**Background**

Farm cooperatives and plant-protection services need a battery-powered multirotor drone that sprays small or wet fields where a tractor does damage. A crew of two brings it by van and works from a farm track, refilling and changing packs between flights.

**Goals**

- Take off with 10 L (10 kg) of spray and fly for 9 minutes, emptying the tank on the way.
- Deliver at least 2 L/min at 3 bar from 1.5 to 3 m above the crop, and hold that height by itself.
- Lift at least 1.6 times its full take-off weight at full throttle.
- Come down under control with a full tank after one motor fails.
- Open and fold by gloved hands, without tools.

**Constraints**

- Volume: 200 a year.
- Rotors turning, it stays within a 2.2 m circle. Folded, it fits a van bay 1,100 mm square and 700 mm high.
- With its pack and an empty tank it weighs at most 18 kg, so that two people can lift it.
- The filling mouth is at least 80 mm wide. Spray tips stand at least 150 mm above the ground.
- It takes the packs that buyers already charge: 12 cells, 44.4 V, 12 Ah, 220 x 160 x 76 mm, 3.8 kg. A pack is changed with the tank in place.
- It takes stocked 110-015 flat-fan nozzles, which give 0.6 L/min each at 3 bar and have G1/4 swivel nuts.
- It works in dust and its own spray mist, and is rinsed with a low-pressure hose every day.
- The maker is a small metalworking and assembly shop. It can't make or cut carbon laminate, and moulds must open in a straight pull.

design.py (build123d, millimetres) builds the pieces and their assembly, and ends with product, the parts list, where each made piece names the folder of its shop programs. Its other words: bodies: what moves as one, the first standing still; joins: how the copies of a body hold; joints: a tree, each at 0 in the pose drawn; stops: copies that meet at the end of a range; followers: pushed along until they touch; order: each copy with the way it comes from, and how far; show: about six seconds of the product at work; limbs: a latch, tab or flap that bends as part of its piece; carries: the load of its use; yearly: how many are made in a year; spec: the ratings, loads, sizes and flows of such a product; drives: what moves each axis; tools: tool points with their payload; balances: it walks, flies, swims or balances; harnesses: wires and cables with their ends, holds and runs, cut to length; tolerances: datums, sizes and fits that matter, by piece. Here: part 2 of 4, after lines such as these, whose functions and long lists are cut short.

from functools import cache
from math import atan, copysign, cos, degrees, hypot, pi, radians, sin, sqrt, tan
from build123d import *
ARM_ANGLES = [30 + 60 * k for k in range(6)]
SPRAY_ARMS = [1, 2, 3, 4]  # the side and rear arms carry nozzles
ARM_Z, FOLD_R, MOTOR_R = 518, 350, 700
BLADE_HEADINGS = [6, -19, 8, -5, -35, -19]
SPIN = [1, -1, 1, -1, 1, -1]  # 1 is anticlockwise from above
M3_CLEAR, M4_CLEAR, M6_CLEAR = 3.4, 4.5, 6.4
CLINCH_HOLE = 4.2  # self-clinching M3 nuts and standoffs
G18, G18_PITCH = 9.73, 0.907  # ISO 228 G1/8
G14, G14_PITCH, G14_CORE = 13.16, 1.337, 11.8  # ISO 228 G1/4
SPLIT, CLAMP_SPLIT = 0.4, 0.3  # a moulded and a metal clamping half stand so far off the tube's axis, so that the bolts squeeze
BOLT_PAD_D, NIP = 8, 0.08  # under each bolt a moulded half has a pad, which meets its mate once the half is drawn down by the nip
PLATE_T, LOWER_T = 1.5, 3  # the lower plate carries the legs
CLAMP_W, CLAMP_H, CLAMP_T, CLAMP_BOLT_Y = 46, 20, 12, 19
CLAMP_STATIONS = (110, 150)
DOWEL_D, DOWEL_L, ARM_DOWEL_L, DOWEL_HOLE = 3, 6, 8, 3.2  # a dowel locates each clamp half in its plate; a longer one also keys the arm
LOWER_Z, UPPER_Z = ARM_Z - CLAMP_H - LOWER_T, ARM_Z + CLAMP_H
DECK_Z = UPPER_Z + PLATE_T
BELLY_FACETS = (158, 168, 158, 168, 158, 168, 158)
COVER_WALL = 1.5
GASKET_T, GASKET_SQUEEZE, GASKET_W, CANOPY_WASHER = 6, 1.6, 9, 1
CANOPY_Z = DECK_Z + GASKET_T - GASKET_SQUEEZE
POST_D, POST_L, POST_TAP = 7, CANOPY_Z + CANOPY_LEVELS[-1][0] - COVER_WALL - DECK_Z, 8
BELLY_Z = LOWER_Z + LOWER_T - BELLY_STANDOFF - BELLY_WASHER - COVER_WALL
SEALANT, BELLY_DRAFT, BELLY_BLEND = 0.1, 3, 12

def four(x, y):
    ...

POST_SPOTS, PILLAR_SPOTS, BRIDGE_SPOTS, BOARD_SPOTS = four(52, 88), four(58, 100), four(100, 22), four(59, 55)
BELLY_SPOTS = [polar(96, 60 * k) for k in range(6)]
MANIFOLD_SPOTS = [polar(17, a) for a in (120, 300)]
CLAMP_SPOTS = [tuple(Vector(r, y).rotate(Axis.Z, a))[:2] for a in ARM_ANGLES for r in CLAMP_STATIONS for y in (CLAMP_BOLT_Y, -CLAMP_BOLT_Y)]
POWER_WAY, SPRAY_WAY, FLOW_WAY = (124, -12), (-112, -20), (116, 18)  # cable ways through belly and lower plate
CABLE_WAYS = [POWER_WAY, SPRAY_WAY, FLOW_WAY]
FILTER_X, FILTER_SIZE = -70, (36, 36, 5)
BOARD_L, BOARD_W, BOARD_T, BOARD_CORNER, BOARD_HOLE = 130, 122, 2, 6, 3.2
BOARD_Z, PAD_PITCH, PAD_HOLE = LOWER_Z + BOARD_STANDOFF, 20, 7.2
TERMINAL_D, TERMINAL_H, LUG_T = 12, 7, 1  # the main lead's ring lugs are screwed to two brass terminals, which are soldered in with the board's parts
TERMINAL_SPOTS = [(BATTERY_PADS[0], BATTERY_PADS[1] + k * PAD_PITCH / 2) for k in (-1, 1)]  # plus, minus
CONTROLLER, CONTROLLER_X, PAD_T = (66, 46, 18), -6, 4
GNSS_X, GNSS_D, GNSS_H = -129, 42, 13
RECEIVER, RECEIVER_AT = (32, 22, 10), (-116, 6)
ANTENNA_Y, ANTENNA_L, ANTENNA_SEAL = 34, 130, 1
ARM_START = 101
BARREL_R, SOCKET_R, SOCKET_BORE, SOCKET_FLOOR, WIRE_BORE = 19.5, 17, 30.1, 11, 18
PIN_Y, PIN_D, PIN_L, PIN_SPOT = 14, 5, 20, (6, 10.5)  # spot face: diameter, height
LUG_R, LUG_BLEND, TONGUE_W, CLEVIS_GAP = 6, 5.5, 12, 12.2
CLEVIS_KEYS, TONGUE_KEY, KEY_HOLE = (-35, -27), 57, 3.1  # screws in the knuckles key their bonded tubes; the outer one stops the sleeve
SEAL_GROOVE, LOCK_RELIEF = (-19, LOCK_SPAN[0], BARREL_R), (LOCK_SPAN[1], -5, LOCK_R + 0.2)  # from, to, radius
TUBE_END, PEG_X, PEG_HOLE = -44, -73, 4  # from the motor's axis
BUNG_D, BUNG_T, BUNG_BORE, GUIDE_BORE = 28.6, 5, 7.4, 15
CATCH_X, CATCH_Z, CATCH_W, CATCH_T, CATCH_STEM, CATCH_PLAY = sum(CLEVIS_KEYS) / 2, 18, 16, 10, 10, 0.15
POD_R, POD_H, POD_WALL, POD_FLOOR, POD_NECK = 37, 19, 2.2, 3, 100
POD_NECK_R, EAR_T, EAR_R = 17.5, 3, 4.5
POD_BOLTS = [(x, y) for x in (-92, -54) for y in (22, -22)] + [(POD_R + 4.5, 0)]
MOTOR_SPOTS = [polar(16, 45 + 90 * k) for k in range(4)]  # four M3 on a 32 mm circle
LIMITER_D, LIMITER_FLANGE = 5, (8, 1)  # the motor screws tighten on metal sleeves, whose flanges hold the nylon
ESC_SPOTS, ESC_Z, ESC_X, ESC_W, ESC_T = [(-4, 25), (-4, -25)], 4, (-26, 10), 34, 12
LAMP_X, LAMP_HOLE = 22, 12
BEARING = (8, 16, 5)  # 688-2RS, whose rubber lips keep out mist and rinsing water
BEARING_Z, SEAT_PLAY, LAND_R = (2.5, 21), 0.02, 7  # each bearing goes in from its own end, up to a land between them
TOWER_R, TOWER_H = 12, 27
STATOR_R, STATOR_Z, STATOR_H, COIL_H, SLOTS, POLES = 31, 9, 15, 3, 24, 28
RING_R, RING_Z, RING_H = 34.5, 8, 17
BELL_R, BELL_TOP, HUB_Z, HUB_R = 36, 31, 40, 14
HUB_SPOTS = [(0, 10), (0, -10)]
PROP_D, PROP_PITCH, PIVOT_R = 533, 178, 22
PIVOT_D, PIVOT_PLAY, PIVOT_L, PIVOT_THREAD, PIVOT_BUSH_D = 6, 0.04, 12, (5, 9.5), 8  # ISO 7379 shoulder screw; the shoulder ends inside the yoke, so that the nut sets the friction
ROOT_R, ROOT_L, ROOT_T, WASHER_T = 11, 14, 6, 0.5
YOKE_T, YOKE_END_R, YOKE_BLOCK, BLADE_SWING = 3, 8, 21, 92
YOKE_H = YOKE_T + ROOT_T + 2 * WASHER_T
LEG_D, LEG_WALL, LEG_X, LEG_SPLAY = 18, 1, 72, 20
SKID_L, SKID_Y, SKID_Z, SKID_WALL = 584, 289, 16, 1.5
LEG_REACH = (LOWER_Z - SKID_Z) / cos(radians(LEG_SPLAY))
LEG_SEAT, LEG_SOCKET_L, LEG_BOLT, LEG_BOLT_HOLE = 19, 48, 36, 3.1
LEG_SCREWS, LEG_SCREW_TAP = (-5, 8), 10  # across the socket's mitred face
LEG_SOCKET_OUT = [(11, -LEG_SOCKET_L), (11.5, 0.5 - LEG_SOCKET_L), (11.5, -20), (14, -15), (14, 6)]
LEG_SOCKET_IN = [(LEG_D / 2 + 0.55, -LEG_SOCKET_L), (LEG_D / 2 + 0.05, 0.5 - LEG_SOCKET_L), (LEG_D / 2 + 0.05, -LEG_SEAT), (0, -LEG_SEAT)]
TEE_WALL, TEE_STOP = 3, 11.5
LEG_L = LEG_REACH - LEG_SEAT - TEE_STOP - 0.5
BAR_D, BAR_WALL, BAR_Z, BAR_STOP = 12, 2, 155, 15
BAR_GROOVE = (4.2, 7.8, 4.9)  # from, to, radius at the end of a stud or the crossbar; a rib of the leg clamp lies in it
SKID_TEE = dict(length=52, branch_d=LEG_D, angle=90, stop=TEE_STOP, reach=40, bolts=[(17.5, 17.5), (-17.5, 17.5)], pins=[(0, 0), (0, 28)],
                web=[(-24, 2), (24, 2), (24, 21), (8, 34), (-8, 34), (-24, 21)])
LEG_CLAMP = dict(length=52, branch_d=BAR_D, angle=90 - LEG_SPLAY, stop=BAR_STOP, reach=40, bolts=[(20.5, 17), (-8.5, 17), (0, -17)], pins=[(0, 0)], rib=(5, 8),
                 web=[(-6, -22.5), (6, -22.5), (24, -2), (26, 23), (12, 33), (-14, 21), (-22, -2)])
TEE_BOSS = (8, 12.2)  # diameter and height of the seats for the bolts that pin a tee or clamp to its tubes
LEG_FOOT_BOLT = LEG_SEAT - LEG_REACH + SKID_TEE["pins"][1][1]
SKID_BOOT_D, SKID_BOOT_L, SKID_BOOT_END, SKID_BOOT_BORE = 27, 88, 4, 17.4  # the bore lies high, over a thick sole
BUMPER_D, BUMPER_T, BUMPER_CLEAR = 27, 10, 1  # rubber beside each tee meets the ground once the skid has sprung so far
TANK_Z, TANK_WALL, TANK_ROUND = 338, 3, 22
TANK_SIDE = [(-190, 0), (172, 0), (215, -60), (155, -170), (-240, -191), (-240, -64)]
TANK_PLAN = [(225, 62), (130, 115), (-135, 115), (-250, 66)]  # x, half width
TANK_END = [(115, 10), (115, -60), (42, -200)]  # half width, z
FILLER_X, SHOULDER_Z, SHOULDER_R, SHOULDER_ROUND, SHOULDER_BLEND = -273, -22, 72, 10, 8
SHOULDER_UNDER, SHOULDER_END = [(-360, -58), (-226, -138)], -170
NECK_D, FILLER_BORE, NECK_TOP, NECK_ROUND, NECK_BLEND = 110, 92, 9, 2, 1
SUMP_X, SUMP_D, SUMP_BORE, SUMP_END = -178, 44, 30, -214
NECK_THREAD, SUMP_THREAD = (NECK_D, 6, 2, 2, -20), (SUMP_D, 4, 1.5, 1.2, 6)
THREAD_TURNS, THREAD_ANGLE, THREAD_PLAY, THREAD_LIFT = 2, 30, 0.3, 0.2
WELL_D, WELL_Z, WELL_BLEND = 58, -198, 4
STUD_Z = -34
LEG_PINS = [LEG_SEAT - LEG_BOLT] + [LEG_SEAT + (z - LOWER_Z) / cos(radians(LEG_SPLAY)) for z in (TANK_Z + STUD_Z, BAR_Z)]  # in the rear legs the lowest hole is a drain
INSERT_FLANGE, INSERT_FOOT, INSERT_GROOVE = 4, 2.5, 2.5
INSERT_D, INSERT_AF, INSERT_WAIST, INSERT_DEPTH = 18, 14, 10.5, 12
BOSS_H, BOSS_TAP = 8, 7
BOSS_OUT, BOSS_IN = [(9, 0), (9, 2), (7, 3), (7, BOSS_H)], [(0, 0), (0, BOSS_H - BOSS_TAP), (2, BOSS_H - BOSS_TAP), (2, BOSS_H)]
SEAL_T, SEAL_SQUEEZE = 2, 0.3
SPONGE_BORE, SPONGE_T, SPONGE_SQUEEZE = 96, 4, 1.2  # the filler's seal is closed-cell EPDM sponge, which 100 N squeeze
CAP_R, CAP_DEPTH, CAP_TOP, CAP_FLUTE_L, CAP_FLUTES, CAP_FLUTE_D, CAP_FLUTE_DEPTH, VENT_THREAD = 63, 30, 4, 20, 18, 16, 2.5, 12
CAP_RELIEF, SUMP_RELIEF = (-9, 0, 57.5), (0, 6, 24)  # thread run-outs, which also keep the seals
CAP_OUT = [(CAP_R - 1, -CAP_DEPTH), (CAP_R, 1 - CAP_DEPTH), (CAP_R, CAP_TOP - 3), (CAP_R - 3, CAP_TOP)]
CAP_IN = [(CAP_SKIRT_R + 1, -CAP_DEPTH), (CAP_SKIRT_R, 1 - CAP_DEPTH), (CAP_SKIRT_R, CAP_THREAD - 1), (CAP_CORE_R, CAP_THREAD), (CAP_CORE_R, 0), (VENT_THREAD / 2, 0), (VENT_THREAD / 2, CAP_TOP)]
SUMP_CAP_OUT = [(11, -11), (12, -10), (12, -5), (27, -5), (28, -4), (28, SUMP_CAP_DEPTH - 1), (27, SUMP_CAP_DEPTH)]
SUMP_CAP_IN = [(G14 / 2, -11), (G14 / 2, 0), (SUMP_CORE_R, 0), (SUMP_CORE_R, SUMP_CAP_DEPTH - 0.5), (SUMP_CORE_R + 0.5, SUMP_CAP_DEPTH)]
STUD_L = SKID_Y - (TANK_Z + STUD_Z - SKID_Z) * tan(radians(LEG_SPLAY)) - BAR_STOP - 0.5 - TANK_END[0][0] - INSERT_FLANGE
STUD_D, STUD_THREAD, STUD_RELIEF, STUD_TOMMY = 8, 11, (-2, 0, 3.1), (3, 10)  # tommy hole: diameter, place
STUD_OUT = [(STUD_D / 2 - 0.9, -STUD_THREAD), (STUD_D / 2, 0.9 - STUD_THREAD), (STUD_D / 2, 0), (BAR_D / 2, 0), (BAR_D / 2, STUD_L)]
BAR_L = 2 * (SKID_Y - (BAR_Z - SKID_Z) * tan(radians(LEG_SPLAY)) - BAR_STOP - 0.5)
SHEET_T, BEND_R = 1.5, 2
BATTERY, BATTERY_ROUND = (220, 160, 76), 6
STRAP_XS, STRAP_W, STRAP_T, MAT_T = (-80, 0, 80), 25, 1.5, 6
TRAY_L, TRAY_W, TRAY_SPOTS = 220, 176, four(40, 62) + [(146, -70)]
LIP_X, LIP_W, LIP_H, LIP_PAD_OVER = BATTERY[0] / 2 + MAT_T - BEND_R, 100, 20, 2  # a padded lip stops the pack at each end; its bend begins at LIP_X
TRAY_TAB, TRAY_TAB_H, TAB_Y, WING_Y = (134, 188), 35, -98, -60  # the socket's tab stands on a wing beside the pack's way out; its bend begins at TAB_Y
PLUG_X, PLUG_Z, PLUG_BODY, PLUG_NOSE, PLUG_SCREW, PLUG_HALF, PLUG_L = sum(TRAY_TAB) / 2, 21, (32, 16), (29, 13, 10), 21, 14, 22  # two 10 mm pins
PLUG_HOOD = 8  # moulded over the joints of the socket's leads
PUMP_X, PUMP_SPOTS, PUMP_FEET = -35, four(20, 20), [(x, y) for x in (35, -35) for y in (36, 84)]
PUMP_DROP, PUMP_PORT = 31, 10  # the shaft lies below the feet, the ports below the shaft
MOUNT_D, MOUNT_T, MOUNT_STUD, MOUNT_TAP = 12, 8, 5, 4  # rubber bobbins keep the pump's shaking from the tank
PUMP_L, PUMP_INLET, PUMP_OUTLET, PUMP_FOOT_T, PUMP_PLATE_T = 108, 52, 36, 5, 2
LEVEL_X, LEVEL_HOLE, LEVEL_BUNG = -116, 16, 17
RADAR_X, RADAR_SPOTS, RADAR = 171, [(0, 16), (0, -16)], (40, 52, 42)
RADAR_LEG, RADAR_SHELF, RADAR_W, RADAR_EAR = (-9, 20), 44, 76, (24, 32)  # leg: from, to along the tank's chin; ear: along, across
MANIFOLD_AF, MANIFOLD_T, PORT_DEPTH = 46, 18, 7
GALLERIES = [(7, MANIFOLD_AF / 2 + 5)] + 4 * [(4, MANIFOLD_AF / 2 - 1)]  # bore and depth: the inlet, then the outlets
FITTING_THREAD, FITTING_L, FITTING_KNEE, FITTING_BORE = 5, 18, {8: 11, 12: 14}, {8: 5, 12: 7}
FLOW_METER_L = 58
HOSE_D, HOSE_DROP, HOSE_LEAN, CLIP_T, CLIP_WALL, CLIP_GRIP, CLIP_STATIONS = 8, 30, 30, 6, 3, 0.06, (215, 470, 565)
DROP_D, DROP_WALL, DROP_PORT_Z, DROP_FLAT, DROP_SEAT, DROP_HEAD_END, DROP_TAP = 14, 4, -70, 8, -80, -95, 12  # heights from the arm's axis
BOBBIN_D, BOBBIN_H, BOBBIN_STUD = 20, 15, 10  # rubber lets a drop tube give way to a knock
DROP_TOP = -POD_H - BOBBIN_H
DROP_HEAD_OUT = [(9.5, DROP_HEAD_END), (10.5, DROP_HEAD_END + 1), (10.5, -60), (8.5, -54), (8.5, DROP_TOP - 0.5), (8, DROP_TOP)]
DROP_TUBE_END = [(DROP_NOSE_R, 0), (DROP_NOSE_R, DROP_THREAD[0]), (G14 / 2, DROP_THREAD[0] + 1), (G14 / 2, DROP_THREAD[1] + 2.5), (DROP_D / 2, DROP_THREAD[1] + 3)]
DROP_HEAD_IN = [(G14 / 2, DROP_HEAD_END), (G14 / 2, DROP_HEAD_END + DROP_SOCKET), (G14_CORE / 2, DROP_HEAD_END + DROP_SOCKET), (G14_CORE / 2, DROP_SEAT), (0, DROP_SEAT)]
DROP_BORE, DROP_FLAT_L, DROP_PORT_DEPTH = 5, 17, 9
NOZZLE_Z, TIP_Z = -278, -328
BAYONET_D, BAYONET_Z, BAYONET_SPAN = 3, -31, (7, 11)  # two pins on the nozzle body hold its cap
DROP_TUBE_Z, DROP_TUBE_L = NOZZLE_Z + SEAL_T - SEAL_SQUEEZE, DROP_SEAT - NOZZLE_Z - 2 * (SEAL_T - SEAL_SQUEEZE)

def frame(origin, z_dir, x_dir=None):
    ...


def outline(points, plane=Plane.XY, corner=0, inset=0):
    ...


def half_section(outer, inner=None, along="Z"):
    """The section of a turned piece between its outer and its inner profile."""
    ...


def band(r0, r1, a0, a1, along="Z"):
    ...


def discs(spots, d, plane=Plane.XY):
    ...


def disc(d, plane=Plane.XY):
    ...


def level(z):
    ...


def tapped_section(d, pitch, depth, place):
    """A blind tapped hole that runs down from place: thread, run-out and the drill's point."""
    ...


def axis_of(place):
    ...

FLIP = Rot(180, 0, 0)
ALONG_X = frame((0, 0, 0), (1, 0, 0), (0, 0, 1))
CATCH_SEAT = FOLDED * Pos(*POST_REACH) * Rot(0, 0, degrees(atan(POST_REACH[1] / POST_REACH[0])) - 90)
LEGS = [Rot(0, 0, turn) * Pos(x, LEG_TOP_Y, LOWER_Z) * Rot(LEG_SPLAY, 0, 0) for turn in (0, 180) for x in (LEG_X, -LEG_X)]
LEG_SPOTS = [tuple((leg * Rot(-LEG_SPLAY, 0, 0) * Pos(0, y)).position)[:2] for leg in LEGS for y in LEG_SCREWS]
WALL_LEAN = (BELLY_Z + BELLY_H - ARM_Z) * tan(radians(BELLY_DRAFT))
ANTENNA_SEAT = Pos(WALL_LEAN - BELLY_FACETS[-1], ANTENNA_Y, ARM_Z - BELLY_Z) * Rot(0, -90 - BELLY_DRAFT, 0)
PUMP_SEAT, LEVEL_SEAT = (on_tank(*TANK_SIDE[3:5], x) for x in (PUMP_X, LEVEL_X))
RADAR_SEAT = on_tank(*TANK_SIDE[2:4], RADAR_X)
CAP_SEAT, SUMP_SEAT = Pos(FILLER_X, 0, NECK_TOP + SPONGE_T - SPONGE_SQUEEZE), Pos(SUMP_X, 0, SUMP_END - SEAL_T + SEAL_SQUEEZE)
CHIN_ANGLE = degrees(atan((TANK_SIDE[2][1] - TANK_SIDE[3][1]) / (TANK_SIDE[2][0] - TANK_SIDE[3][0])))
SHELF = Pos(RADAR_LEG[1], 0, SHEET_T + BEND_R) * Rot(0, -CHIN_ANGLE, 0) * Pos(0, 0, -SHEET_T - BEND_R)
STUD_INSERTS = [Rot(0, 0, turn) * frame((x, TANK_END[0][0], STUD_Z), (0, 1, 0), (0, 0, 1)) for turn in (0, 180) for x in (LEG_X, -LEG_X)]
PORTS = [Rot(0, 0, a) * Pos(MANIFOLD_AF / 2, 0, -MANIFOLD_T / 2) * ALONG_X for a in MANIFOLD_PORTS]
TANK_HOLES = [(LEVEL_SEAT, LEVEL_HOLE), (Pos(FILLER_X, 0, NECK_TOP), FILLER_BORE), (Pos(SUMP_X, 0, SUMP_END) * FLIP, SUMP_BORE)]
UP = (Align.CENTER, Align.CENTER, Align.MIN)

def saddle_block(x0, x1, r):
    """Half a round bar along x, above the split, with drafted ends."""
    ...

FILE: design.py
# ================================================================ landing gear
def make_leg_socket():
    mitre = Rot(-LEG_SPLAY, 0, 0)
    with BuildPart() as p:
        revolve(half_section(LEG_SOCKET_OUT, LEG_SOCKET_IN), Axis.Z)
        split(bisect_by=Plane(mitre), keep=Keep.BOTTOM)
        for y in LEG_SCREWS:
            place = mitre * Pos(0, y)
            revolve(tapped_section(4, 0.7, LEG_SCREW_TAP, place), axis_of(place), mode=Mode.SUBTRACT)
        extrude(discs([(0, -LEG_BOLT)], LEG_BOLT_HOLE, Plane.YZ), LEG_D, both=True, mode=Mode.SUBTRACT)
    return p.part


def make_leg():
    with BuildPart() as p:
        revolve(band(LEG_D / 2 - LEG_WALL, LEG_D / 2, -LEG_L, 0), Axis.Z)
        extrude(discs([(0, z) for z in LEG_PINS], LEG_BOLT_HOLE, Plane.YZ), LEG_D, both=True, mode=Mode.SUBTRACT)
        extrude(discs([(0, LEG_FOOT_BOLT)], LEG_BOLT_HOLE, Plane.XZ), LEG_D, both=True, mode=Mode.SUBTRACT)
    return p.part


def make_skid():
    with BuildPart() as p:
        revolve(band(LEG_D / 2 - SKID_WALL, LEG_D / 2, -SKID_L / 2, SKID_L / 2), Axis.Z)
        extrude(discs([(0, LEG_X), (0, -LEG_X)], LEG_BOLT_HOLE, Plane.XZ), LEG_D, both=True, mode=Mode.SUBTRACT)
    return p.part


def make_crossbar():
    with BuildPart() as p:
        revolve(band(BAR_D / 2 - BAR_WALL, BAR_D / 2, -BAR_L / 2, BAR_L / 2), Axis.Z)
        for k in (1, -1):
            revolve(band(BAR_GROOVE[2], BAR_D, *(k * (BAR_L / 2 - a) for a in BAR_GROOVE[:2])), Axis.Z, mode=Mode.SUBTRACT)
    return p.part


def make_skid_boot():
    with BuildPart() as p:
        extrude(discs([(SKID_BOOT_D / 2 - SKID_Z, 0)], SKID_BOOT_D, level(SKID_BOOT_END)), -SKID_BOOT_L)
        fillet(p.edges().sort_by(Axis.Z)[-1], 4)
        extrude(disc(SKID_BOOT_BORE), -SKID_BOOT_L, mode=Mode.SUBTRACT)
    return p.part


def make_skid_bumper():
    with BuildPart() as p:
        extrude(discs([(BUMPER_D / 2 + BUMPER_CLEAR - SKID_Z, 0)], BUMPER_D), BUMPER_T)
        Hole(SKID_BOOT_BORE / 2)
    return p.part


def tee_form(length, branch_d, angle, reach, web, **_):
    with BuildPart() as p:
        add(saddle_block(-length / 2, length / 2, LEG_D / 2 + TEE_WALL))
        add(saddle_block(0, reach, branch_d / 2 + TEE_WALL - 0.5), rotation=(0, 0, angle))
        extrude(outline(web, level(SPLIT), 4), EAR_T, dir=(0, 0, 1))
    return p.part


def tee_half(sizes):
    turn, r, (boss, high) = (0, 0, sizes["angle"]), sizes["branch_d"] / 2, TEE_BOSS
    seats = [sizes["stop"] + x for x in (0, *sizes.get("rib", ()), sizes["reach"])]
    with BuildPart() as p:
        add(tee_form(**sizes))
        add(saddle_block(-sizes["length"], sizes["length"], LEG_D / 2), mode=Mode.SUBTRACT)
        for start, end in zip(seats[::2], seats[1::2]):
            add(saddle_block(start, end, r), rotation=turn, mode=Mode.SUBTRACT)
        add(saddle_block(0, sizes["reach"], r - 1), rotation=turn, mode=Mode.SUBTRACT)
        extrude(discs(sizes["bolts"], BOLT_PAD_D, level(NIP)), SPLIT - NIP)
        extrude(discs(sizes["bolts"], M3_CLEAR), SPLIT + EAR_T, mode=Mode.SUBTRACT)
        extrude(discs(sizes["pins"], boss, level(high)), -TEE_WALL)
        with Locations(*((x, y, high) for x, y in sizes["pins"])):
            Cone(M3_CLEAR / 2 + 0.1, M3_CLEAR / 2, 2 * TEE_WALL, align=(Align.CENTER, Align.CENTER, Align.MAX), mode=Mode.SUBTRACT)
    return p.part


def make_skid_tee():
    return tee_half(SKID_TEE)


def make_leg_clamp_left():
    return tee_half(LEG_CLAMP)


def make_leg_clamp_right():
    return mirror(tee_half(LEG_CLAMP), Plane.YZ)


# ================================================================ tank
def coil(d, pitch, height, crest, start, turns, play=0):
    """The rib of a neck's thread; with play, the groove that takes it."""
    root, tip = d / 2 - 0.5, d / 2 + height + play
    half = (crest + play) / 2
    base = half + (tip - root) * tan(radians(THREAD_ANGLE / 2))
    with BuildPart() as p:
        with BuildLine():
            Helix(pitch, turns * pitch, d / 2, (0, 0, start))
        sweep(outline([(root, start - base), (tip, start - half), (tip, start + half), (root, start + base)], Plane.XZ), is_frenet=True)
    return p.part


def groove_start(start):
    """The seal lifts a cap until the flanks bear."""
    return start - copysign(THREAD_LIFT, start)


def cap_grooves(d, pitch, height, crest, start):
    return [coil(d, pitch, height, crest, groove_start(start) + k * pitch, 1, THREAD_PLAY) for k in range(-1, THREAD_TURNS + 1)]


@cache
def tank_form(inset):
    """The tank's outer body, or the room inset inside it."""
    with BuildPart() as belly:
        extrude(outline(TANK_SIDE, Plane.XZ, inset=TANK_ROUND), 150, both=True)
        extrude(outline(TANK_PLAN + [(x, -y) for x, y in TANK_PLAN[::-1]], inset=TANK_ROUND), 250, both=True, mode=Mode.INTERSECT)
        extrude(outline(TANK_END + [(-y, z) for y, z in TANK_END[::-1]], Plane.YZ, inset=TANK_ROUND), 300, both=True, mode=Mode.INTERSECT)
        offset(amount=TANK_ROUND - inset, kind=Kind.ARC)
    (x0, z0), (x1, z1) = SHOULDER_UNDER
    with BuildPart() as shoulder:
        with BuildSketch():
            with Locations((FILLER_X / 2, 0)):
                SlotCenterToCenter(-FILLER_X, 2 * (SHOULDER_R - inset))
        extrude(amount=z1)
        extrude(outline([(x0, SHOULDER_Z), (x0, z0), (x1, z1), (SHOULDER_END, z1), (SHOULDER_END, SHOULDER_Z)], Plane.XZ, inset=inset), 150, both=True, mode=Mode.INTERSECT)
        flanks = shoulder.faces().filter_by(Axis.Y) + shoulder.faces().filter_by(GeomType.CYLINDER)
        fillet([e for e in flanks.edges() if e not in flanks.edges().filter_by(Axis.Z)], SHOULDER_ROUND - inset)
    with BuildPart() as p:
        add(belly.part)
        add(shoulder.part)
        fillet(p.edges(Select.NEW), SHOULDER_BLEND + inset)
        extrude(discs([(SUMP_X, 0)], WELL_D - 2 * inset, level(WELL_Z + inset)), TANK_ROUND)
        fillet(p.edges(Select.NEW), WELL_BLEND + inset)
        fillet(p.edges().sort_by(Axis.Z)[0], WELL_BLEND - inset)
        extrude(discs([(FILLER_X, 0)], NECK_D - 2 * inset, level(NECK_TOP - inset)), SHOULDER_Z - NECK_TOP - 1)
        fillet(p.edges(Select.NEW), NECK_BLEND + inset)
        extrude(discs([(SUMP_X, 0)], SUMP_D - 2 * inset, level(SUMP_END + inset)), WELL_Z - SUMP_END + 1)
        fillet(p.edges(Select.NEW), NECK_BLEND + inset / 2)
        if not inset:
            fillet([p.edges().sort_by(Axis.Z)[k] for k in (0, -1)], NECK_ROUND)
            for seat, sizes in ((CAP_SEAT, NECK_THREAD), (SUMP_SEAT, SUMP_THREAD)):
                add(seat * coil(*sizes, THREAD_TURNS))
    return p.part


def insert_form():
    groove = INSERT_FOOT - INSERT_DEPTH
    with BuildPart() as p:
        Cylinder(INSERT_D / 2, INSERT_FLANGE, align=UP)
        extrude(hexagon(INSERT_AF), -INSERT_DEPTH)
        revolve(band(INSERT_WAIST / 2, INSERT_AF, groove, groove + INSERT_GROOVE), Axis.Z, mode=Mode.SUBTRACT)
    return p.part


def insert_boss():
    """The wall as it closes over an insert; it sinks a little over the groove."""
    foot = -INSERT_DEPTH
    rows = [(foot - TANK_WALL, 1.2), (foot - 2, 2.5), (foot + 1, 3.2), (foot + INSERT_FOOT + INSERT_GROOVE / 2, 2.6), (-TANK_WALL - 1, 3.2), (1 - TANK_WALL, 4)]  # height, cover
    with BuildPart() as p:
        for z, cover in rows:
            with BuildSketch(level(z)):
                add(hexagon(INSERT_AF))
                offset(amount=cover)
        loft(ruled=True)
    return p.part


def make_tank():
    boss, insert = insert_boss(), insert_form()
    with BuildPart() as p:
        add(tank_form(0))
        add(tank_form(TANK_WALL), mode=Mode.SUBTRACT)
        with Locations(*STUD_INSERTS):
            add(boss)
            add(insert, mode=Mode.SUBTRACT)
        for d in {d for _, d in TANK_HOLES}:
            with Locations(*(place for place, size in TANK_HOLES if size == d)):
                Cylinder(d / 2, 3 * TANK_WALL, mode=Mode.SUBTRACT)
    return p.part


def make_antenna_seal():
    return ring(6, 12, ANTENNA_SEAL)


def make_filler_cap():
    with BuildPart() as p:
        revolve(half_section(CAP_OUT, CAP_IN), Axis.Z)
        revolve(band(0, CAP_RELIEF[2], *CAP_RELIEF[:2]), Axis.Z, mode=Mode.SUBTRACT)
        for groove in cap_grooves(*NECK_THREAD):
            add(groove, mode=Mode.SUBTRACT)
        with PolarLocations(CAP_R - CAP_FLUTE_DEPTH + CAP_FLUTE_D / 2, CAP_FLUTES):
            Cylinder(CAP_FLUTE_D / 2, 2 * CAP_FLUTE_L, mode=Mode.SUBTRACT)
    return p.part


def make_sump_cap():
    with BuildPart() as p:
        revolve(half_section(SUMP_CAP_OUT, SUMP_CAP_IN), Axis.Z)
        revolve(band(0, SUMP_RELIEF[2], *SUMP_RELIEF[:2]), Axis.Z, mode=Mode.SUBTRACT)
        for groove in cap_grooves(*SUMP_THREAD):
            add(groove, mode=Mode.SUBTRACT)
    return p.part


def ring(bore, d, t):
    with BuildPart() as p:
        Cylinder(d / 2, t, align=UP)
        Hole(bore / 2)
    return p.part


def make_filler_seal():
    return ring(SPONGE_BORE, 2 * CAP_RELIEF[2] + 0.08, SPONGE_T)


def make_sump_seal():
    return ring(SUMP_BORE + 4, 2 * SUMP_RELIEF[2] + 0.08, SEAL_T)


def make_tank_stud():
    with BuildPart() as p:
        revolve(half_section(STUD_OUT), Axis.Z)
        revolve(band(STUD_RELIEF[2], 4, *STUD_RELIEF[:2]), Axis.Z, mode=Mode.SUBTRACT)
        revolve(band(BAR_GROOVE[2], BAR_D, *(STUD_L - a for a in BAR_GROOVE[:2])), Axis.Z, mode=Mode.SUBTRACT)
        extrude(discs([(0, STUD_TOMMY[1])], STUD_TOMMY[0], Plane.YZ), BAR_D, both=True, mode=Mode.SUBTRACT)
    return p.part


def tray_floor():
    (start, end), root = TRAY_TAB, STRAP_XS[-1]
    with BuildSketch() as s:
        RectangleRounded(TRAY_L, TRAY_W, 10)
        Rectangle(2 * LIP_X, LIP_W)
        add(outline([(root, -TRAY_W / 2), (start, -TRAY_W / 2), (start, TAB_Y), (end, TAB_Y), (end, WING_Y), (root, WING_Y)]))
        with Locations(*((x, k * (BATTERY[1] + STRAP_T) / 2) for x in STRAP_XS for k in (1, -1))):
            SlotOverall(STRAP_W + 4, STRAP_T + 1.5, mode=Mode.SUBTRACT)
        with GridLocations(40, 52, 5, 2):
            RectangleRounded(30, 44, 8, mode=Mode.SUBTRACT)
        add(discs(TRAY_SPOTS, M4_CLEAR), mode=Mode.SUBTRACT)
    return s.sketch


def tray_tab(plane):
    """The upright tab that carries the battery socket; its heights count from the tray's underside."""
    with BuildSketch(plane) as s:
        with Locations((PLUG_X, SHEET_T + BEND_R)):
            Rectangle(TRAY_TAB[1] - TRAY_TAB[0], TRAY_TAB_H - SHEET_T - BEND_R, align=(Align.CENTER, Align.MIN))
        fillet(s.vertices().group_by(Axis.Y)[-1], 3)
        with Locations((PLUG_X, PLUG_Z)):
            RectangleRounded(*(size + 0.5 for size in PLUG_BODY), 1, mode=Mode.SUBTRACT)
        add(discs([(PLUG_X + k * PLUG_SCREW, PLUG_Z) for k in (1, -1)], M3_CLEAR), mode=Mode.SUBTRACT)
    return s.sketch


def tray_lip(plane):
    with BuildSketch(plane) as s:
        with Locations((0, SHEET_T + BEND_R)):
            Rectangle(LIP_W, LIP_H - SHEET_T - BEND_R, align=(Align.CENTER, Align.MIN))
        fillet(s.vertices().group_by(Axis.Y)[-1], 5)
    return s.sketch


def make_battery_tray():
    with BuildPart() as p:
        extrude(tray_floor(), SHEET_T, dir=(0, 0, 1))
        edge = outline([(TRAY_TAB[0], 0), (TRAY_TAB[1], 0), (TRAY_TAB[1], SHEET_T), (TRAY_TAB[0], SHEET_T)], Plane.XZ.offset(-TAB_Y))
        revolve(edge, Axis((0, TAB_Y, SHEET_T + BEND_R), (-1, 0, 0)), 90)
        extrude(tray_tab(Plane.XZ.offset(BEND_R - TAB_Y)), SHEET_T)
        for k in (1, -1):
            end = Plane((k * LIP_X, 0, 0), (0, k, 0), (k, 0, 0))
            edge = outline([(-LIP_W / 2, 0), (LIP_W / 2, 0), (LIP_W / 2, SHEET_T), (-LIP_W / 2, SHEET_T)], end)
            revolve(edge, Axis((k * LIP_X, 0, SHEET_T + BEND_R), (0, -k, 0)), 90)
            extrude(tray_lip(end.offset(BEND_R)), SHEET_T)
    return p.part


def make_battery_mat():
    with BuildPart() as p:
        with BuildSketch():
            RectangleRounded(BATTERY[0] - 6, BATTERY[1] - 8, 8)
            RectangleRounded(BATTERY[0] - 30, BATTERY[1] - 64, 8, mode=Mode.SUBTRACT)
            add(discs(TRAY_SPOTS, 10), mode=Mode.SUBTRACT)
        extrude(amount=MAT_T)
    return p.part


def make_lip_pad():
    """Stands higher than its lip, so that the pack slides over foam."""
    with BuildPart() as p:
        with BuildSketch():
            RectangleRounded(LIP_W, LIP_H + LIP_PAD_OVER - SHEET_T - BEND_R, 5, align=(Align.CENTER, Align.MIN))
        extrude(amount=MAT_T)
    return p.part


def make_pump_plate():
    with BuildPart() as p:
        with BuildSketch():
            add(outline([(-28, -28), (28, -28), (43, 28), (43, 96), (-43, 96), (-43, 28)], corner=6))
            with Locations((0, 60)):
                RectangleRounded(44, 56, 8, mode=Mode.SUBTRACT)
            Circle(14, mode=Mode.SUBTRACT)
            add(discs(PUMP_SPOTS, M4_CLEAR), mode=Mode.SUBTRACT)
            add(discs(PUMP_FEET, CLINCH_HOLE), mode=Mode.SUBTRACT)
        extrude(amount=PUMP_PLATE_T)
    return p.part


def radar_leg():
    with BuildSketch() as s:
        with Locations((RADAR_LEG[0], 0)):
            Rectangle(RADAR_LEG[1] - RADAR_LEG[0], RADAR_W, align=(Align.MIN, Align.CENTER))
        fillet(s.vertices().group_by(Axis.X)[0], 8)
        add(discs(RADAR_SPOTS, M4_CLEAR), mode=Mode.SUBTRACT)
    return s.sketch


def radar_shelf(plane):
    with BuildSketch(plane) as s:
        Rectangle(RADAR_SHELF, RADAR_W, align=(Align.MIN, Align.CENTER))
        fillet(s.vertices().group_by(Axis.X)[-1], 8)
        add(discs([(RADAR_EAR[0], k * RADAR_EAR[1]) for k in (1, -1)], CLINCH_HOLE), mode=Mode.SUBTRACT)
    return s.sketch


def make_radar_bracket():
    with BuildPart() as p:
        extrude(radar_leg(), SHEET_T)
        revolve(p.faces().sort_by(Axis.X)[-1], Axis((RADAR_LEG[1], 0, SHEET_T + BEND_R), (0, -1, 0)), CHIN_ANGLE)
        extrude(radar_shelf(Plane(SHELF)), SHEET_T)
    return p.part


# ================================================================ spray lines
def make_manifold():
    with BuildPart() as p:
        with BuildSketch() as s:
            RegularPolygon(MANIFOLD_AF / 2, 6, major_radius=False)
            fillet(s.vertices(), 3)
            add(discs(MANIFOLD_SPOTS, M3_CLEAR), mode=Mode.SUBTRACT)
        extrude(amount=-MANIFOLD_T)
        for port in PORTS:
            revolve(tapped_section(G18, G18_PITCH, PORT_DEPTH, port), axis_of(port), mode=Mode.SUBTRACT)
        for port, (bore, depth) in zip(PORTS, GALLERIES):
            section = outline([(0, 0), (bore / 2, 0), (bore / 2, -depth), (0, -depth - 0.3 * bore)], Plane(port * Plane.XZ.location))
            revolve(section, axis_of(port), mode=Mode.SUBTRACT)
    return p.part


def make_drop_head():
    port = frame((-DROP_FLAT, 0, DROP_PORT_Z), (-1, 0, 0))
    with BuildPart() as p:
        revolve(half_section(DROP_HEAD_OUT, DROP_HEAD_IN), Axis.Z)
        extrude(disc(DROP_BORE, level(DROP_SEAT)), DROP_PORT_Z - DROP_SEAT, mode=Mode.SUBTRACT)
        revolve(tapped_section(6, 1, DROP_TAP, Pos(0, 0, DROP_TOP)), Axis.Z, mode=Mode.SUBTRACT)
        with Locations((-DROP_FLAT - 5, 0, DROP_PORT_Z)):
            Box(10, 30, DROP_FLAT_L, mode=Mode.SUBTRACT)
        revolve(tapped_section(G18, G18_PITCH, DROP_PORT_DEPTH, port), axis_of(port), mode=Mode.SUBTRACT)
    return p.part


def make_drop_tube():
    with BuildPart() as p:
        revolve(half_section(DROP_TUBE_END + [(r, DROP_TUBE_L - z) for r, z in DROP_TUBE_END[::-1]]), Axis.Z)
        Hole(DROP_D / 2 - DROP_WALL)
    return p.part


# ================================================================ bought parts
def hexagon(af, plane=Plane.XY):
    with BuildSketch(plane) as s:
        RegularPolygon(af / 2, 6, major_radius=False)
    return s.sketch


def make_screw(kind, d, length):
    """ISO 4762 cap screw or ISO 7380 button screw."""
    with BuildPart() as p:
        if kind == "ISO4762":
            high, key = d, {3: 2.5, 4: 3}[d]
            Cylinder({3: 5.5, 4: 7}[d] / 2, high, align=UP)
        else:
            high, key = 0.55 * d, {3: 2, 4: 2.5, 5: 3}[d]
            revolve(half_section([(0.95 * d, 0), (0.95 * d, 0.08 * d), (0.86 * d, 0.22 * d), (0.4 * d, high)]), Axis.Z)
        extrude(disc(d), -length)
        extrude(hexagon(key, level(high)), -high / 2, mode=Mode.SUBTRACT)
    return p.part


def make_flange_screw(length):
    with BuildPart() as p:
        Cylinder(3.45, 0.7, align=UP)
        with Locations((0, 0, 0.7)):
            add(make_screw("ISO7380", 3, length + 0.7))
    return p.part


def make_shoulder_screw():
    with BuildPart() as p:
        Cylinder(5, 4.5, align=UP)
        extrude(disc(PIVOT_D - PIVOT_PLAY), -PIVOT_L)
        extrude(disc(PIVOT_THREAD[0], level(-PIVOT_L)), -PIVOT_THREAD[1])
        extrude(hexagon(3, level(4.5)), -2.5, mode=Mode.SUBTRACT)
    return p.part


def make_nut(d, af, high, collar=0, flange=0):
    with BuildPart() as p:
        extrude(hexagon(af), high)
        if collar:
            Cylinder(0.45 * af, high + collar, align=UP)
        if flange:
            Cylinder(flange / 2, 0.8, align=UP)
        Hole(d / 2)
    return p.part


def make_clinch_nut():
    with BuildPart() as p:
        Cylinder(3.15, 1.5, align=UP)
        extrude(disc(CLINCH_HOLE), -0.9)
        Hole(1.5)
    return p.part


def make_limiter():
    with BuildPart() as p:
        Cylinder(LIMITER_D / 2, POD_FLOOR, align=UP)
        extrude(disc(LIMITER_FLANGE[0]), -LIMITER_FLANGE[1])
        Hole(1.6)
    return p.part


def make_dowel(d, length):
    with BuildPart() as p:
        Cylinder(d / 2, length, align=UP)
        chamfer(p.edges().filter_by(GeomType.CIRCLE), d / 10)
    return p.part


def make_sleeve_seal():
    with BuildPart() as p:
        Torus(SEAL_GROOVE[2] + 1, 1)
    return p.part


def make_grommet(bore, hole, panel):
    lip = hole / 2 + 2
    with BuildPart() as p:
        revolve(half_section([(lip - 1, -2), (lip, 0), (hole / 2, 0), (hole / 2, panel), (lip, panel), (lip - 1, panel + 2)]), Axis.Z)
        Hole(bore / 2)
    return p.part


def make_drop_bobbin():
    with BuildPart() as p:
        extrude(disc(BOBBIN_D), -BOBBIN_H)
        extrude(disc(6, level(BOBBIN_STUD)), -BOBBIN_H - 2 * BOBBIN_STUD)
    return p.part


def make_pump_mount():
    with BuildPart() as p:
        Cylinder(MOUNT_D / 2, MOUNT_T, align=UP)
        extrude(disc(3), -MOUNT_STUD)
        extrude(disc(3, level(MOUNT_T)), -MOUNT_TAP, mode=Mode.SUBTRACT)
    return p.part


def make_stud_insert():
    with BuildPart() as p:
        add(insert_form())
        extrude(disc(STUD_D, level(INSERT_FLANGE)), INSERT_FOOT - INSERT_FLANGE - INSERT_DEPTH, mode=Mode.SUBTRACT)
    return p.part


def make_tank_insert():
    with BuildPart() as p:
        revolve(half_section(BOSS_OUT, BOSS_IN), Axis.Z)
    return p.part


def make_stator():
    with BuildPart() as p:
        with BuildSketch():
            Circle(STATOR_R)
            with PolarLocations(STATOR_R - 4, SLOTS, 180 / SLOTS):
                Rectangle(10, 1.2, mode=Mode.SUBTRACT)
            with PolarLocations(17, 6):
                Circle(2.5, mode=Mode.SUBTRACT)
            Circle(TOWER_R, mode=Mode.SUBTRACT)
        extrude(amount=STATOR_H)
        with BuildSketch(level(-COIL_H)):
            with PolarLocations(STATOR_R - 5, SLOTS):
                Rectangle(8, 4.4)
        extrude(amount=STATOR_H + 2 * COIL_H)
    return p.part


def make_magnet_ring():
    with BuildPart() as p:
        with BuildSketch():
            Circle(RING_R)
            Circle(RING_R - 1.3, mode=Mode.SUBTRACT)
            with PolarLocations(STATOR_R + 1.5, POLES):
                Rectangle(2.2, 5.5)
        extrude(amount=RING_H)
    return p.part


def make_speed_controller():
    with BuildPart() as p:
        extrude(outline([(ESC_X[0], -ESC_W / 2), (ESC_X[1], -ESC_W / 2), (ESC_X[1], ESC_W / 2), (ESC_X[0], ESC_W / 2)], corner=3), ESC_T, dir=(0, 0, -1))
        with BuildSketch():
            with Locations((ESC_SPOTS[0][0], 0)):
                SlotCenterToCenter(2 * ESC_SPOTS[0][1], 8, rotation=90)
            add(discs(ESC_SPOTS, 3.2), mode=Mode.SUBTRACT)
        extrude(amount=-2)
        with Locations((sum(ESC_X) / 2, 0)):  # cooling fins
            with GridLocations(1, 5, 1, 6):
                Box(30, 1.5, 5, align=UP)
        with Locations((LAMP_X - 5, 0, -ESC_T)):  # the lamp on its tongue
            Box(18, 10, 1.2, align=UP)
        extrude(discs([(LAMP_X, 0)], 6, level(-ESC_T)), -2)
    return p.part


def case(size, corner):
    with BuildPart() as p:
        Box(*size, align=UP)
        fillet(p.edges().filter_by(Axis.Z), corner)
        chamfer(p.faces().sort_by(Axis.Z)[-1].edges(), corner / 3)
    return p.part


def make_gnss_receiver():
    with BuildPart() as p:
        Cylinder(GNSS_D / 2, GNSS_H, align=UP)
        fillet(p.edges().sort_by(Axis.Z)[-1], 4)
    return p.part


def make_antenna():
    with BuildPart() as p:
        extrude(hexagon(10), 3)
        Cylinder(4.5, 14, align=UP)
        extrude(disc(6), -8)
        with Locations(Pos(0, 0, 12) * Rot(0, BELLY_DRAFT - 90, 0) * Pos(0, 0, -7)):
            Cone(5.5, 4, ANTENNA_L + 7, align=UP)
    return p.part


def make_battery():
    with BuildPart() as p:
        Box(*BATTERY, align=UP)
        fillet(p.edges(), BATTERY_ROUND)
    return p.part


def make_battery_strap():
    high = BATTERY[2] + MAT_T + SHEET_T
    with BuildPart() as p:
        for grow, mode in ((STRAP_T, Mode.ADD), (0, Mode.SUBTRACT)):
            with BuildSketch(Plane.YZ) as s:
                with Locations((0, high / 2)):
                    Rectangle(BATTERY[1] + 2 * grow, high + 2 * grow)
                fillet(s.vertices().group_by(Axis.Y)[-1], BATTERY_ROUND + grow)
                fillet(s.vertices().group_by(Axis.Y)[0], 0.5 + grow)
            extrude(amount=STRAP_W / 2, both=True, mode=mode)
        with Locations((0, -30, high + STRAP_T)):  # buckle and hook-and-loop tail
            Box(STRAP_W, 70, STRAP_T, align=UP)
        with Locations((0, 8, high + STRAP_T)):
            Box(STRAP_W + 6, 10, 3, align=UP)
    return p.part


def make_battery_socket():
    """The flange lies on z = 0 and the mouth looks to -z."""
    with BuildPart() as p:
        with BuildSketch():
            RectangleRounded(2 * PLUG_SCREW + 7, PLUG_BODY[1] + 5, 3)
            add(discs([(PLUG_SCREW, 0), (-PLUG_SCREW, 0)], 3), mode=Mode.SUBTRACT)
        extrude(amount=5)
        with BuildSketch():
            RectangleRounded(*PLUG_BODY, 2)
        extrude(amount=PLUG_HALF, both=True)
        extrude(p.faces().sort_by(Axis.Z)[-1], PLUG_HOOD, taper=10)
        with Locations((0, 0, -PLUG_HALF)):
            Box(*PLUG_NOSE, align=UP, mode=Mode.SUBTRACT)
    return p.part

def make_terminal():
    with BuildPart() as p:
        Cylinder(TERMINAL_D / 2, TERMINAL_H, align=UP)
        extrude(disc(PAD_HOLE - 0.2), -BOARD_T)
        Hole(2.5)
    return p.part


def make_battery_plug():
    with BuildPart() as p:
        Box(*PLUG_NOSE, align=UP)
        with BuildSketch():
            RectangleRounded(*PLUG_BODY, 2)
        extrude(amount=-PLUG_L)
    return p.part


def make_pump():
    """The feet lie on z = 0, the shaft along y; the inlet looks to -x."""
    shaft = Plane(frame((0, 0, PUMP_DROP), (0, 1, 0), (1, 0, 0)))
    ports = Plane(frame((0, 0, PUMP_DROP + PUMP_PORT), (1, 0, 0)))
    with BuildPart() as p:
        with BuildSketch(shaft.offset(-22)):
            RectangleRounded(62, 62, 18)
        extrude(amount=44)
        extrude(disc(34, shaft.offset(-22)), -12, taper=8)  # pressure switch
        extrude(discs(four(20, 20), 6, shaft.offset(-22)), -2.5)
        extrude(disc(54, shaft), PUMP_L)
        with BuildSketch(shaft.offset(44)):
            with PolarLocations(27, 18, 10):
                Rectangle(4, 2)
        extrude(amount=32)
        with BuildSketch():
            with Locations(*((0, y) for _, y in PUMP_FEET[:2])):
                SlotCenterToCenter(2 * PUMP_FEET[0][0], 13)
            add(discs(PUMP_FEET, M3_CLEAR), mode=Mode.SUBTRACT)
        extrude(amount=PUMP_FOOT_T)
        with Locations(*((0, y) for _, y in PUMP_FEET[:2])):
            Box(30, 13, 12, align=UP)
        extrude(disc(19, ports), -PUMP_INLET)
        extrude(disc(17, ports), PUMP_OUTLET)
        extrude(disc(8, ports), PUMP_INLET, both=True, mode=Mode.SUBTRACT)
        extrude(disc(G18, ports.offset(PUMP_OUTLET)), -8, mode=Mode.SUBTRACT)
        extrude(disc(8.1, shaft.offset(10)), PUMP_L, mode=Mode.SUBTRACT)
        extrude(disc(22, shaft.offset(10)), 14, mode=Mode.SUBTRACT)
        extrude(disc(27, shaft.offset(44)), 40, mode=Mode.SUBTRACT)
    return p.part


def make_pump_rotor():
    with BuildPart() as p:
        extrude(disc(8, level(12)), PUMP_L - 13)
        extrude(disc(26, level(44.1)), 39.8)
        extrude(discs([(1.5, 0)], 17, level(13)), 9)  # the eccentric that rocks the diaphragm
    return p.part


def make_fitting(thread, hose, bend=0):
    """A push-in fitting with a swivel: its sealing face lies on z = 0, and its mouth is turned toward +x by bend."""
    knee, bore, body = FITTING_KNEE[hose], FITTING_BORE[hose], hose + 5
    mouth = Plane(Pos(0, 0, knee) * Rot(0, bend, 0))
    with BuildPart() as p:
        extrude(disc(thread), -FITTING_THREAD)
        extrude(hexagon(body), 4)
        Cylinder(body / 2 - 1, knee, align=UP)
        if bend:
            with Locations((0, 0, knee)):
                Sphere(body / 2 + 0.3, rotation=(90, 0, 0))
        extrude(disc(body, mouth), FITTING_L - 3)
        extrude(disc(body - 2, mouth), FITTING_L)
        extrude(disc(bore, level(-FITTING_THREAD)), FITTING_THREAD + knee, mode=Mode.SUBTRACT)
        if bend:
            with Locations((0, 0, knee)):
                Sphere(hose / 2 - 1, rotation=(90, 0, 0), mode=Mode.SUBTRACT)
        extrude(disc(bore, mouth), FITTING_L, mode=Mode.SUBTRACT)
    return p.part


def make_flow_meter():
    with BuildPart() as p:
        revolve(half_section([(G18 / 2, -FITTING_THREAD), (G18 / 2, 0), (7, 0), (7, FLOW_METER_L - 3), (5.5, FLOW_METER_L - 3), (5.5, FLOW_METER_L)]), Axis.Z)
        with Locations((-1, 0, FLOW_METER_L / 2)):
            Cylinder(16, 18, rotation=(0, 90, 0))
        Hole(2.5)
    return p.part


def make_strainer():
    with BuildPart() as p:
        revolve(half_section([(17.03, 0), (17.03, 1.5), (13, 1.5), (12, 30)], [(11.5, 0), (10.5, 28.5), (0, 28.5)]), Axis.Z)
        with Locations((0, 0, 2)):  # the mesh windows stand open
            with PolarLocations(12, 6):
                Box(8, 7, 23, align=UP, mode=Mode.SUBTRACT)
    return p.part


def make_vent_valve():
    with BuildPart() as p:
        extrude(disc(VENT_THREAD), -8)
        extrude(hexagon(17), 2)
        Cylinder(8, 5, align=UP)
    return p.part


def make_level_switch():
    with BuildPart() as p:
        revolve(half_section([(3, -44), (3, -34), (7.5, -34), (7.5, -14), (3, -14), (3, -9), (7.5, -8), (7.5, -7), (5, -7), (5, 2), (11, 2), (11, 5), (7, 5), (7, 12)]), Axis.Z)
    return p.part


def make_level_bung():
    with BuildPart() as p:
        revolve(half_section([(7.5, -7), (LEVEL_BUNG / 2, -5), (LEVEL_BUNG / 2, 0), (12, 0), (12, 2)]), Axis.Z)
        Hole(5)
    return p.part


def make_radar():
    with BuildPart() as p:
        add(case(RADAR, 8))
        with BuildSketch():
            SlotCenterToCenter(2 * RADAR_EAR[1], 11, rotation=90)
            add(discs([(0, k * RADAR_EAR[1]) for k in (1, -1)], M3_CLEAR), mode=Mode.SUBTRACT)
        extrude(amount=EAR_T)
    return p.part


def bayonet_pins():
    root, tip = BAYONET_SPAN
    with BuildPart() as p:
        for side in (1, -1):
            extrude(disc(BAYONET_D, Plane(frame((side * root, 0, BAYONET_Z), (side, 0, 0)))), tip - root)
    return p.part


def make_nozzle_body():
    """z = 0 is the seat in the swivel nut that takes the drop tube; the anti-drip valve stands out toward +x."""
    valve, pins = Plane(frame((0, 0, -8), (1, 0, 0))), bayonet_pins()
    with BuildPart() as p:
        revolve(half_section([(8, -36), (8, -20), (10.5, -18), (10.5, 0), (8.5, 0), (8.5, 13)]), Axis.Z)
        extrude(hexagon(19, level(1)), 11)
        add(pins)
        revolve(half_section([(2.5, -36), (2.5, 0), (G14_CORE / 2, 0), (G14_CORE / 2, 3), (G14 / 2, 3), (G14 / 2, 13)]), Axis.Z, mode=Mode.SUBTRACT)
        extrude(disc(14, valve.offset(4)), 9)
        with BuildSketch(valve.offset(13)):
            Circle(12)
            with PolarLocations(13, 10):
                Circle(2, mode=Mode.SUBTRACT)
        extrude(amount=10)
    return p.part


def make_nozzle_cap():
    pins = bayonet_pins()
    with BuildPart() as p:
        revolve(half_section([(10, -44), (13, -41), (13, -26)]), Axis.Z)
        with BuildSketch(level(-40)):
            SlotOverall(42, 6)
        extrude(amount=12)
        revolve(half_section([(5.5, -44), (5.5, -39), (8, -39), (8, -26)]), Axis.Z, mode=Mode.SUBTRACT)
        add(pins, mode=Mode.SUBTRACT)
    return p.part


def make_nozzle_tip():
    end = TIP_Z - NOZZLE_Z
    with BuildPart() as p:
        revolve(half_section([(4, end), (5.4, end + 2), (5.4, -39), (7.5, -39), (7.5, -36)], [(0.5, end), (0.5, end + 3), (2.5, end + 5), (2.5, -36)]), Axis.Z)
        extrude(outline([(-1.2, end), (1.2, end), (0, end + 2)], Plane.XZ), 6, both=True, mode=Mode.SUBTRACT)
    return p.part


def make_tapping_screw():
    with BuildPart() as p:
        revolve(half_section([(0.3, -9.5), (1.45, -7.2), (1.45, 0), (2.75, 0), (2.75, 1.4), (1.8, 2.4)]), Axis.Z)
    return p.part


# ================================================================ where each copy stands
ARMS = [Rot(0, 0, a) * Pos(0, 0, ARM_Z) for a in ARM_ANGLES]
FOLDS = [arm * Pos(FOLD_R, 0) for arm in ARMS]
PODS = [arm * Pos(MOTOR_R, 0) for arm in ARMS]
MOTORS = [pod * Pos(0, 0, POD_H) for pod in PODS]
ROTORS = [motor * Rot(0, 0, h - a) for motor, h, a in zip(MOTORS, BLADE_HEADINGS, ARM_ANGLES)]
PIVOTS = [rotor * Rot(0, 0, turn) * Pos(PIVOT_R, 0, HUB_Z) for rotor in ROTORS for turn in (0, 180)]
DROPS = [PODS[k] for k in SPRAY_ARMS]
NOZZLES = [Pos(drop.position) * Pos(0, 0, NOZZLE_Z) for drop in DROPS]  # each is tightened with its valve forward, which sets its fan across the track
CLIPS = [ARMS[k] * Pos(r, 0) * Rot(HOSE_LEAN, 0, 0) * frame((-CLIP_T / 2, 0, 0), (1, 0, 0), (0, 1, 0)) for k in SPRAY_ARMS for r in CLIP_STATIONS]
SKIDS = [Pos(0, k * SKID_Y, SKID_Z) * Rot(k * LEG_SPLAY, 0, 0) * ALONG_X for k in (1, -1)]
TEES = [leg * frame((0, 0, -LEG_REACH), (0, -1, 0), (1, 0, 0)) for leg in LEGS]


def on_skids(*reaches):
    """Frames that look toward the nearer end of each skid, with their x upward."""
    return [frame((k * x, side * SKID_Y, SKID_Z), (k, 0, 0), (0, 0, 1)) for side in (1, -1) for x in reaches for k in (1, -1)]


def on_leg(leg, z):
    return leg * Pos(0, 0, (z - LOWER_Z) / cos(radians(LEG_SPLAY)))


LEG_CLAMPS = [on_leg(leg, z) * ALONG_X for leg, z in [*((leg, TANK_Z + STUD_Z) for leg in LEGS), (LEGS[0], BAR_Z), (LEGS[3], BAR_Z)]]
BELLY, TANK = Pos(0, 0, BELLY_Z), Pos(0, 0, TANK_Z)
CAP, SUMP = TANK * CAP_SEAT, TANK * SUMP_SEAT
TRAY = TANK * Pos(0, 0, BOSS_H)
PACK = TRAY * Pos(0, 0, SHEET_T + MAT_T)
SOCKET = TRAY * frame((PLUG_X, TAB_Y - BEND_R - SHEET_T, PLUG_Z), (0, -1, 0), (1, 0, 0))
PUMP_PLATE = TANK * PUMP_SEAT * Pos(0, 0, BOSS_H)
PUMP = PUMP_PLATE * Pos(0, 0, PUMP_PLATE_T + MOUNT_T)
RADAR_BRACKET = TANK * RADAR_SEAT * Pos(0, 0, BOSS_H)
AUTOPILOT = Pos(CONTROLLER_X, 0, DECK_Z + PLATE_T + PAD_T)
EAR_Z = SPLIT + EAR_T


def each(frames, *places):
    return [f * p for f in frames for p in places]


def over(spots, z, turn=Location()):
    return [Pos(x, y, z) * turn for x, y in spots]


PLACES = {
    "Lower plate": [Pos(0, 0, LOWER_Z)],
    "Upper plate": [Pos(0, 0, UPPER_Z)],
    "Arm clamp": each(ARMS, *(frame((r - CLAMP_T / 2, 0, 0), (1, 0, 0), (0, k, 0)) for k in (-1, 1) for r in CLAMP_STATIONS)),
    "Clamp dowel": each(ARMS, *(Pos(r, 0, ARM_Z - DECK_Z) for r in CLAMP_STATIONS), Pos(CLAMP_STATIONS[1], 0, DECK_Z - ARM_Z - DOWEL_L)),
    "Arm dowel": each(ARMS, Pos(CLAMP_STATIONS[0], 0, DECK_Z - ARM_Z - ARM_DOWEL_L)),
    "Clamp bolt": over(CLAMP_SPOTS, DECK_Z),
    "Clinch nut": over(CLAMP_SPOTS, LOWER_Z, FLIP) + over(BRIDGE_SPOTS, UPPER_Z, FLIP) + each([PUMP_PLATE], *over(PUMP_FEET, 0, FLIP))
    + each([RADAR_BRACKET * SHELF], *over([(RADAR_EAR[0], k * RADAR_EAR[1]) for k in (1, -1)], 0, FLIP)),
    "Pillar": over(PILLAR_SPOTS, LOWER_Z + LOWER_T),
    "Pillar screw": over(PILLAR_SPOTS, LOWER_Z, FLIP) + over(PILLAR_SPOTS, DECK_Z),
    "Belly standoff": over(BELLY_SPOTS + MANIFOLD_SPOTS, LOWER_Z + LOWER_T, FLIP),
    "Belly washer": over(BELLY_SPOTS + MANIFOLD_SPOTS, BELLY_Z + COVER_WALL),
    "Belly cover": [BELLY],
    "Belly screw": over(BELLY_SPOTS, BELLY_Z, FLIP),
    "Air filter": [Pos(FILTER_X, 0, BELLY_Z - FILTER_SIZE[2])],
    "Power grommet": over([POWER_WAY], BELLY_Z),
    "Cable grommet": over([SPRAY_WAY, FLOW_WAY], BELLY_Z),
    "Plate grommet": over(CABLE_WAYS, LOWER_Z),
    "Board standoff": over(BOARD_SPOTS, LOWER_Z),
    "Power board": [Pos(0, 0, BOARD_Z)],
    "Board screw": over(BOARD_SPOTS, BOARD_Z + BOARD_T),
    "Power terminal": over(TERMINAL_SPOTS, BOARD_Z + BOARD_T),
    "Terminal screw": over(TERMINAL_SPOTS, BOARD_Z + BOARD_T + TERMINAL_H + LUG_T),
    "Bridge": [Pos(0, 0, DECK_Z)],
    "Bridge screw": over(BRIDGE_SPOTS, DECK_Z + PLATE_T),
    "Damping pad": [AUTOPILOT * Pos(0, 0, -PAD_T)],
    "Flight controller": [AUTOPILOT],
    "GNSS receiver": [Pos(GNSS_X, 0, DECK_Z)],
    "Radio receiver": [Pos(*RECEIVER_AT, LOWER_Z + LOWER_T)],
    "Antenna seal": [BELLY * ANTENNA_SEAT],
    "Antenna": [BELLY * ANTENNA_SEAT * Pos(0, 0, ANTENNA_SEAL)],
    "Antenna nut": [BELLY * ANTENNA_SEAT * Pos(0, 0, -COVER_WALL) * FLIP],
    "Canopy post": over(POST_SPOTS, DECK_Z),
    "Post screw": over(POST_SPOTS, UPPER_Z, FLIP) + over(POST_SPOTS, DECK_Z + POST_L + COVER_WALL + 0.8 * CANOPY_WASHER),
    "Canopy washer": over(POST_SPOTS, DECK_Z + POST_L + COVER_WALL),
    "Canopy gasket": [Pos(0, 0, DECK_Z)],
    "Canopy": [Pos(0, 0, CANOPY_Z)],
    "Inner arm": each(ARMS, Pos(ARM_START, 0) * ALONG_X),
    "Arm bung": each(ARMS, *(Pos(r, 0) * ALONG_X for r in (ARM_START, MOTOR_R + TUBE_END - BUNG_T))),
    "Wire guide": each(FOLDS, *(Pos(x, 0) * ALONG_X for x in (-SOCKET_FLOOR - BUNG_T, SOCKET_FLOOR))),
    "Arm boot": each(ARMS, Pos(BELLY_FACETS[1] - WALL_LEAN, 0) * ALONG_X),
    "Clevis knuckle": FOLDS,
    "Arm catch": each(FOLDS, Pos(0, 0, CATCH_Z) * CATCH_SEAT),
    "Clevis screw": each(FOLDS, *(Pos(x, 0, CATCH_Z + CATCH_T) for x in CLEVIS_KEYS)),
    "Sleeve seal": each(FOLDS, Pos(sum(SEAL_GROOVE[:2]) / 2, 0) * ALONG_X),
    "Hinge pin": each(FOLDS, Pos(0, PIN_Y, -PIN_L / 2)),
    "Tongue knuckle": FOLDS,
    "Hinge bush": each(FOLDS, Pos(0, PIN_Y, -TONGUE_W / 2)),
    "Tongue screw": each(FOLDS, Pos(TONGUE_KEY, 0, SOCKET_R)),
    "Lock sleeve": each(FOLDS, ALONG_X),
    "Outer arm": each(FOLDS, Pos(SOCKET_FLOOR, 0) * ALONG_X),
    "Pod top": PODS,
    "Pod bottom": each(PODS, FLIP),
    "Pod bolt": each(PODS, *over(POD_BOLTS, EAR_Z)),
    "Pod nut": each(PODS, *over(POD_BOLTS, -EAR_Z, FLIP)),
    "Green lens": each([PODS[k] for k in (0, 1, 4, 5)], Pos(LAMP_X, 0, POD_FLOOR - POD_H)),
    "Red lens": each(PODS[2:4], Pos(LAMP_X, 0, POD_FLOOR - POD_H)),
    "Speed controller": each(PODS, Pos(0, 0, ESC_Z)),
    "Controller screw": each(PODS, *over(ESC_SPOTS, ESC_Z - 2, FLIP)),
    "Motor base": MOTORS,
    "Compression limiter": each(MOTORS, *over(MOTOR_SPOTS, -POD_FLOOR)),
    "Motor screw": each(MOTORS, *over(MOTOR_SPOTS, -POD_FLOOR - LIMITER_FLANGE[1], FLIP)),
    "Stator": each(MOTORS, Pos(0, 0, STATOR_Z)),
    "Bearing outer ring": each(MOTORS, *(Pos(0, 0, z) for z in BEARING_Z)),
    "Bearing inner ring": each(MOTORS, *(Pos(0, 0, z) for z in BEARING_Z)),
    "Motor bell": ROTORS,
    "Magnet ring": each(ROTORS, Pos(0, 0, RING_Z)),
    "Motor shaft": ROTORS,
    "Shaft spacer": each(ROTORS, Pos(0, 0, BEARING_Z[0] + BEARING[2])),
    "Shaft collar": each(ROTORS, Pos(0, 0, BEARING_Z[1] + BEARING[2])),
    "Shaft washer": each(ROTORS, Pos(0, 0, BEARING_Z[0] - 1)),
    "Shaft screw": each(ROTORS, Pos(0, 0, BEARING_Z[0] - 1) * FLIP),
    "Blade yoke": each(ROTORS, Pos(0, 0, HUB_Z)),
    "Yoke plate": each(ROTORS, Pos(0, 0, HUB_Z + YOKE_H)),
    "Yoke screw": each(ROTORS, *over(HUB_SPOTS, HUB_Z + YOKE_H + YOKE_T)),
    "Blade CCW": each([p for k, p in enumerate(PIVOTS) if SPIN[k // 2] > 0], Pos(0, 0, (YOKE_T + YOKE_H) / 2)),
    "Blade CW": each([p for k, p in enumerate(PIVOTS) if SPIN[k // 2] < 0], Pos(0, 0, (YOKE_T + YOKE_H) / 2)),
    "Blade bush": each(PIVOTS, Pos(0, 0, YOKE_T + WASHER_T)),
    "Blade washer": each(PIVOTS, Pos(0, 0, YOKE_T), Pos(0, 0, YOKE_H - WASHER_T)),
    "Blade bolt": each(PIVOTS, Pos(0, 0, YOKE_H + YOKE_T)),
    "Blade nut": each(PIVOTS, FLIP),
    "Leg socket": LEGS,
    "Leg socket screw": over(LEG_SPOTS, LOWER_Z + LOWER_T),
    "Leg": each(LEGS, Pos(0, 0, -LEG_SEAT)),
    "Leg bolt": [leg * Rot(0, 0, 180 * k) * Pos(LEG_SOCKET_OUT[1][0], 0, -LEG_BOLT) * ALONG_X for k, leg in enumerate(LEGS)] + each(LEG_CLAMPS, *over(LEG_CLAMP["pins"], TEE_BOSS[1])),
    "Leg nut": [leg * Rot(0, 0, 180 * k + 180) * Pos(LEG_SOCKET_OUT[1][0], 0, -LEG_BOLT) * ALONG_X for k, leg in enumerate(LEGS)] + each(LEG_CLAMPS, *over(LEG_CLAMP["pins"], -TEE_BOSS[1], FLIP)),
    "Skid": SKIDS,
    "Skid bumper": on_skids(LEG_X - SKID_TEE["length"] / 2 - BUMPER_T, LEG_X + SKID_TEE["length"] / 2),
    "Skid boot": on_skids(SKID_L / 2),
    "Skid tee": each(TEES, Location(), Rot(0, 180, 0)),
    "Skid bolt": each(TEES, *over(SKID_TEE["pins"], -TEE_BOSS[1], FLIP)),
    "Skid nut": each(TEES, *over(SKID_TEE["pins"], TEE_BOSS[1])),
    "Leg clamp left": LEG_CLAMPS,
    "Leg clamp right": each(LEG_CLAMPS, Rot(0, 180, 0)),
    "Gear bolt": each(TEES, *over(SKID_TEE["bolts"], -EAR_Z, FLIP)) + each(LEG_CLAMPS, *over(LEG_CLAMP["bolts"], EAR_Z)),
